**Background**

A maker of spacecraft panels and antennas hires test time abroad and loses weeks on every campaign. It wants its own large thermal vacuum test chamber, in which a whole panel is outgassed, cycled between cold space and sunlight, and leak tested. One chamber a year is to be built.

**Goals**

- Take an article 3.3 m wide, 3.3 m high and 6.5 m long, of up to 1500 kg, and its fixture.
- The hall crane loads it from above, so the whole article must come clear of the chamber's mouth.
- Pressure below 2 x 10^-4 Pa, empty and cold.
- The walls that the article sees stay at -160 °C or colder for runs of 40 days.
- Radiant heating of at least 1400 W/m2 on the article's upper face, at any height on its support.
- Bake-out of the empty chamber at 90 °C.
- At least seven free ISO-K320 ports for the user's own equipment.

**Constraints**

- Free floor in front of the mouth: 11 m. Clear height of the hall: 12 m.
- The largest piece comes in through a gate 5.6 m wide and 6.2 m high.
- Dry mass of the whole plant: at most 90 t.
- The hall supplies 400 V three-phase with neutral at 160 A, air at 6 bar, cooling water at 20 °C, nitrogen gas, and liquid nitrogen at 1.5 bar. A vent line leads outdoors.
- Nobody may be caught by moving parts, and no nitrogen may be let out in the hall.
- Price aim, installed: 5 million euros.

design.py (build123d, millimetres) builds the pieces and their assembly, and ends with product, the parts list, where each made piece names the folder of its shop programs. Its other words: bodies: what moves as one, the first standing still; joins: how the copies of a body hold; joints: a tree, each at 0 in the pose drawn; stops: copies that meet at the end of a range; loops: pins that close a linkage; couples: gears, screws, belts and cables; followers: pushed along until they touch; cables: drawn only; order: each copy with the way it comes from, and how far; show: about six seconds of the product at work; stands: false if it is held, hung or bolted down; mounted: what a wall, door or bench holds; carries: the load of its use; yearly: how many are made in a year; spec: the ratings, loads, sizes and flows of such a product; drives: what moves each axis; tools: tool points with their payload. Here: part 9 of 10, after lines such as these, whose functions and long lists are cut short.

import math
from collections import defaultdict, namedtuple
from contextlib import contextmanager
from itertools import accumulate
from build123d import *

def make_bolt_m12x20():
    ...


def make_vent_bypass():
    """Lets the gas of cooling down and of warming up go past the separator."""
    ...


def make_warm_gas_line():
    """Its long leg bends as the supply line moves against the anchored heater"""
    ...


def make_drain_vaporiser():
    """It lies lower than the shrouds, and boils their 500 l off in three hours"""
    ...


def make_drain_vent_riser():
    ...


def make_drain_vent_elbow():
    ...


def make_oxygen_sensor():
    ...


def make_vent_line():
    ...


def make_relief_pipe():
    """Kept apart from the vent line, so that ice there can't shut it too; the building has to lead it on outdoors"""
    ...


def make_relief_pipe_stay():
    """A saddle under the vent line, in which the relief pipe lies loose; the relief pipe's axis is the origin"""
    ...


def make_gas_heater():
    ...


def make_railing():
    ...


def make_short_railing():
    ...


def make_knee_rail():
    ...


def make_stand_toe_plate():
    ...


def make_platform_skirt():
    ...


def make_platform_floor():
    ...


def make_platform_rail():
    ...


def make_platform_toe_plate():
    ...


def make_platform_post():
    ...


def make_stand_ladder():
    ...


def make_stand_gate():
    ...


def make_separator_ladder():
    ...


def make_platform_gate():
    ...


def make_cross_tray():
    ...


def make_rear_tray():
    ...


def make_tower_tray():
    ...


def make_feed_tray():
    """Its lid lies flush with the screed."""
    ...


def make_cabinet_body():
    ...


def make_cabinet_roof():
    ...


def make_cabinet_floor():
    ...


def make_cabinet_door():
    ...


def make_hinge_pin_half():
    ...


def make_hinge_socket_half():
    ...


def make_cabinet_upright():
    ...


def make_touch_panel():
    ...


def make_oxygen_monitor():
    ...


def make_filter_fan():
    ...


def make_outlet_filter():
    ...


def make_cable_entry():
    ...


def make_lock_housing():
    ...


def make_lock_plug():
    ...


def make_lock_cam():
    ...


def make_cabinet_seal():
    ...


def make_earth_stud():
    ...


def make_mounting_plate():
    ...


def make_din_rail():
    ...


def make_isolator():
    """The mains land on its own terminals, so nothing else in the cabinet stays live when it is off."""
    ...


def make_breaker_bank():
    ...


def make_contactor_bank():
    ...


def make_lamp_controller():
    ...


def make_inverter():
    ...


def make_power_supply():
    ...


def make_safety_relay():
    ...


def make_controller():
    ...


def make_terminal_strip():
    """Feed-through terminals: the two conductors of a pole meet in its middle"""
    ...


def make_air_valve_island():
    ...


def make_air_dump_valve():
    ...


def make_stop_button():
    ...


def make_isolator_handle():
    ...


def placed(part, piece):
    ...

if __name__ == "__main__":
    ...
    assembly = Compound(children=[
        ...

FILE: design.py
        *placed(make_warm_gas_line(), "Warm gas line"),  # Warm gas line
        *placed(make_gas_heater(), "Gas heater"),  # Gas heater
        *placed(make_short_railing(), "Short railing"),  # Short railing
        *placed(make_railing(), "Railing"),  # Railing
        *placed(make_knee_rail(), "Knee rail"),  # Knee rail
        *placed(make_stand_ladder(), "Stand ladder"),  # Stand ladder
        *placed(make_stand_gate(), "Stand gate"),  # Stand gate
        *placed(make_stand_toe_plate(), "Stand toe plate"),  # Stand toe plate
        *placed(make_platform_skirt(), "Platform skirt"),  # Platform skirt
        *placed(make_platform_floor(), "Platform floor"),  # Platform floor
        *placed(make_separator_ladder(), "Separator ladder"),  # Separator ladder
        *placed(make_platform_gate(), "Platform gate"),  # Platform gate
        *placed(make_platform_toe_plate(), "Platform toe plate"),  # Platform toe plate
        *placed(make_platform_rail(), "Platform rail"),  # Platform rail
        *placed(make_platform_post(), "Platform post"),  # Platform post
        *placed(make_vent_bypass(), "Vent bypass"),  # Vent bypass
        *placed(make_vent_line(), "Vent line"),  # Vent line
        *placed(make_drain_vaporiser(), "Drain vaporiser"),  # Drain vaporiser
        *placed(make_drain_vent_riser(), "Drain vent riser"),  # Drain vent riser
        *placed(make_drain_vent_elbow(), "Drain vent elbow"),  # Drain vent elbow
        *placed(make_relief_pipe_stay(), "Relief pipe stay"),  # Relief pipe stay
        *placed(make_relief_pipe(), "Relief pipe"),  # Relief pipe
        *placed(make_oxygen_sensor(), "Oxygen sensor"),  # Oxygen sensor
        *placed(make_cross_tray(), "Cross tray"),  # Cross tray
        *placed(make_rear_tray(), "Rear tray"),  # Rear tray
        *placed(make_tower_tray(), "Tower tray"),  # Tower tray
        *placed(make_feed_tray(), "Feed tray"),  # Feed tray
        *placed(make_cabinet_upright(), "Cabinet upright"),  # Cabinet upright
        *placed(make_earth_stud(), "Earth stud"),  # Earth stud
        *placed(make_cabinet_body(), "Cabinet body"),  # Cabinet body
        *placed(make_cabinet_floor(), "Cabinet floor"),  # Cabinet floor
        *placed(make_cabinet_roof(), "Cabinet roof"),  # Cabinet roof
        *placed(make_hinge_pin_half(), "Hinge pin half"),  # Hinge pin half
        *placed(make_mounting_plate(), "Mounting plate"),  # Mounting plate
        *placed(make_din_rail(), "Din rail"),  # Din rail
        *placed(make_terminal_strip(), "Terminal strip"),  # Terminal strip
        *placed(make_air_valve_island(), "Air valve island"),  # Air valve island
        *placed(make_air_dump_valve(), "Air dump valve"),  # Air dump valve
        *placed(make_breaker_bank(), "Breaker bank"),  # Breaker bank
        *placed(make_isolator(), "Isolator"),  # Isolator
        *placed(make_contactor_bank(), "Contactor bank"),  # Contactor bank
        *placed(make_lamp_controller(), "Lamp controller"),  # Lamp controller
        *placed(make_inverter(), "Inverter"),  # Inverter
        *placed(make_power_supply(), "Power supply"),  # Power supply
        *placed(make_safety_relay(), "Safety relay"),  # Safety relay
        *placed(make_controller(), "Controller"),  # Controller
        *placed(make_cable_entry(), "Cable entry"),  # Cable entry
        *placed(make_filter_fan(), "Filter fan"),  # Filter fan
        *placed(make_bolt_m12x20(), "Bolt m12x20"),  # Bolt m12x20
        *placed(make_cabinet_door(), "Cabinet door"),  # Cabinet door
        *placed(make_hinge_socket_half(), "Hinge socket half"),  # Hinge socket half
        *placed(make_cabinet_seal(), "Cabinet seal"),  # Cabinet seal
        *placed(make_touch_panel(), "Touch panel"),  # Touch panel
        *placed(make_oxygen_monitor(), "Oxygen monitor"),  # Oxygen monitor
        *placed(make_stop_button(), "Stop button"),  # Stop button
        *placed(make_isolator_handle(), "Isolator handle"),  # Isolator handle
        *placed(make_lock_housing(), "Lock housing"),  # Lock housing
        *placed(make_lock_plug(), "Lock plug"),  # Lock plug
        *placed(make_lock_cam(), "Lock cam"),  # Lock cam
        *placed(make_outlet_filter(), "Outlet filter"),  # Outlet filter
    ])
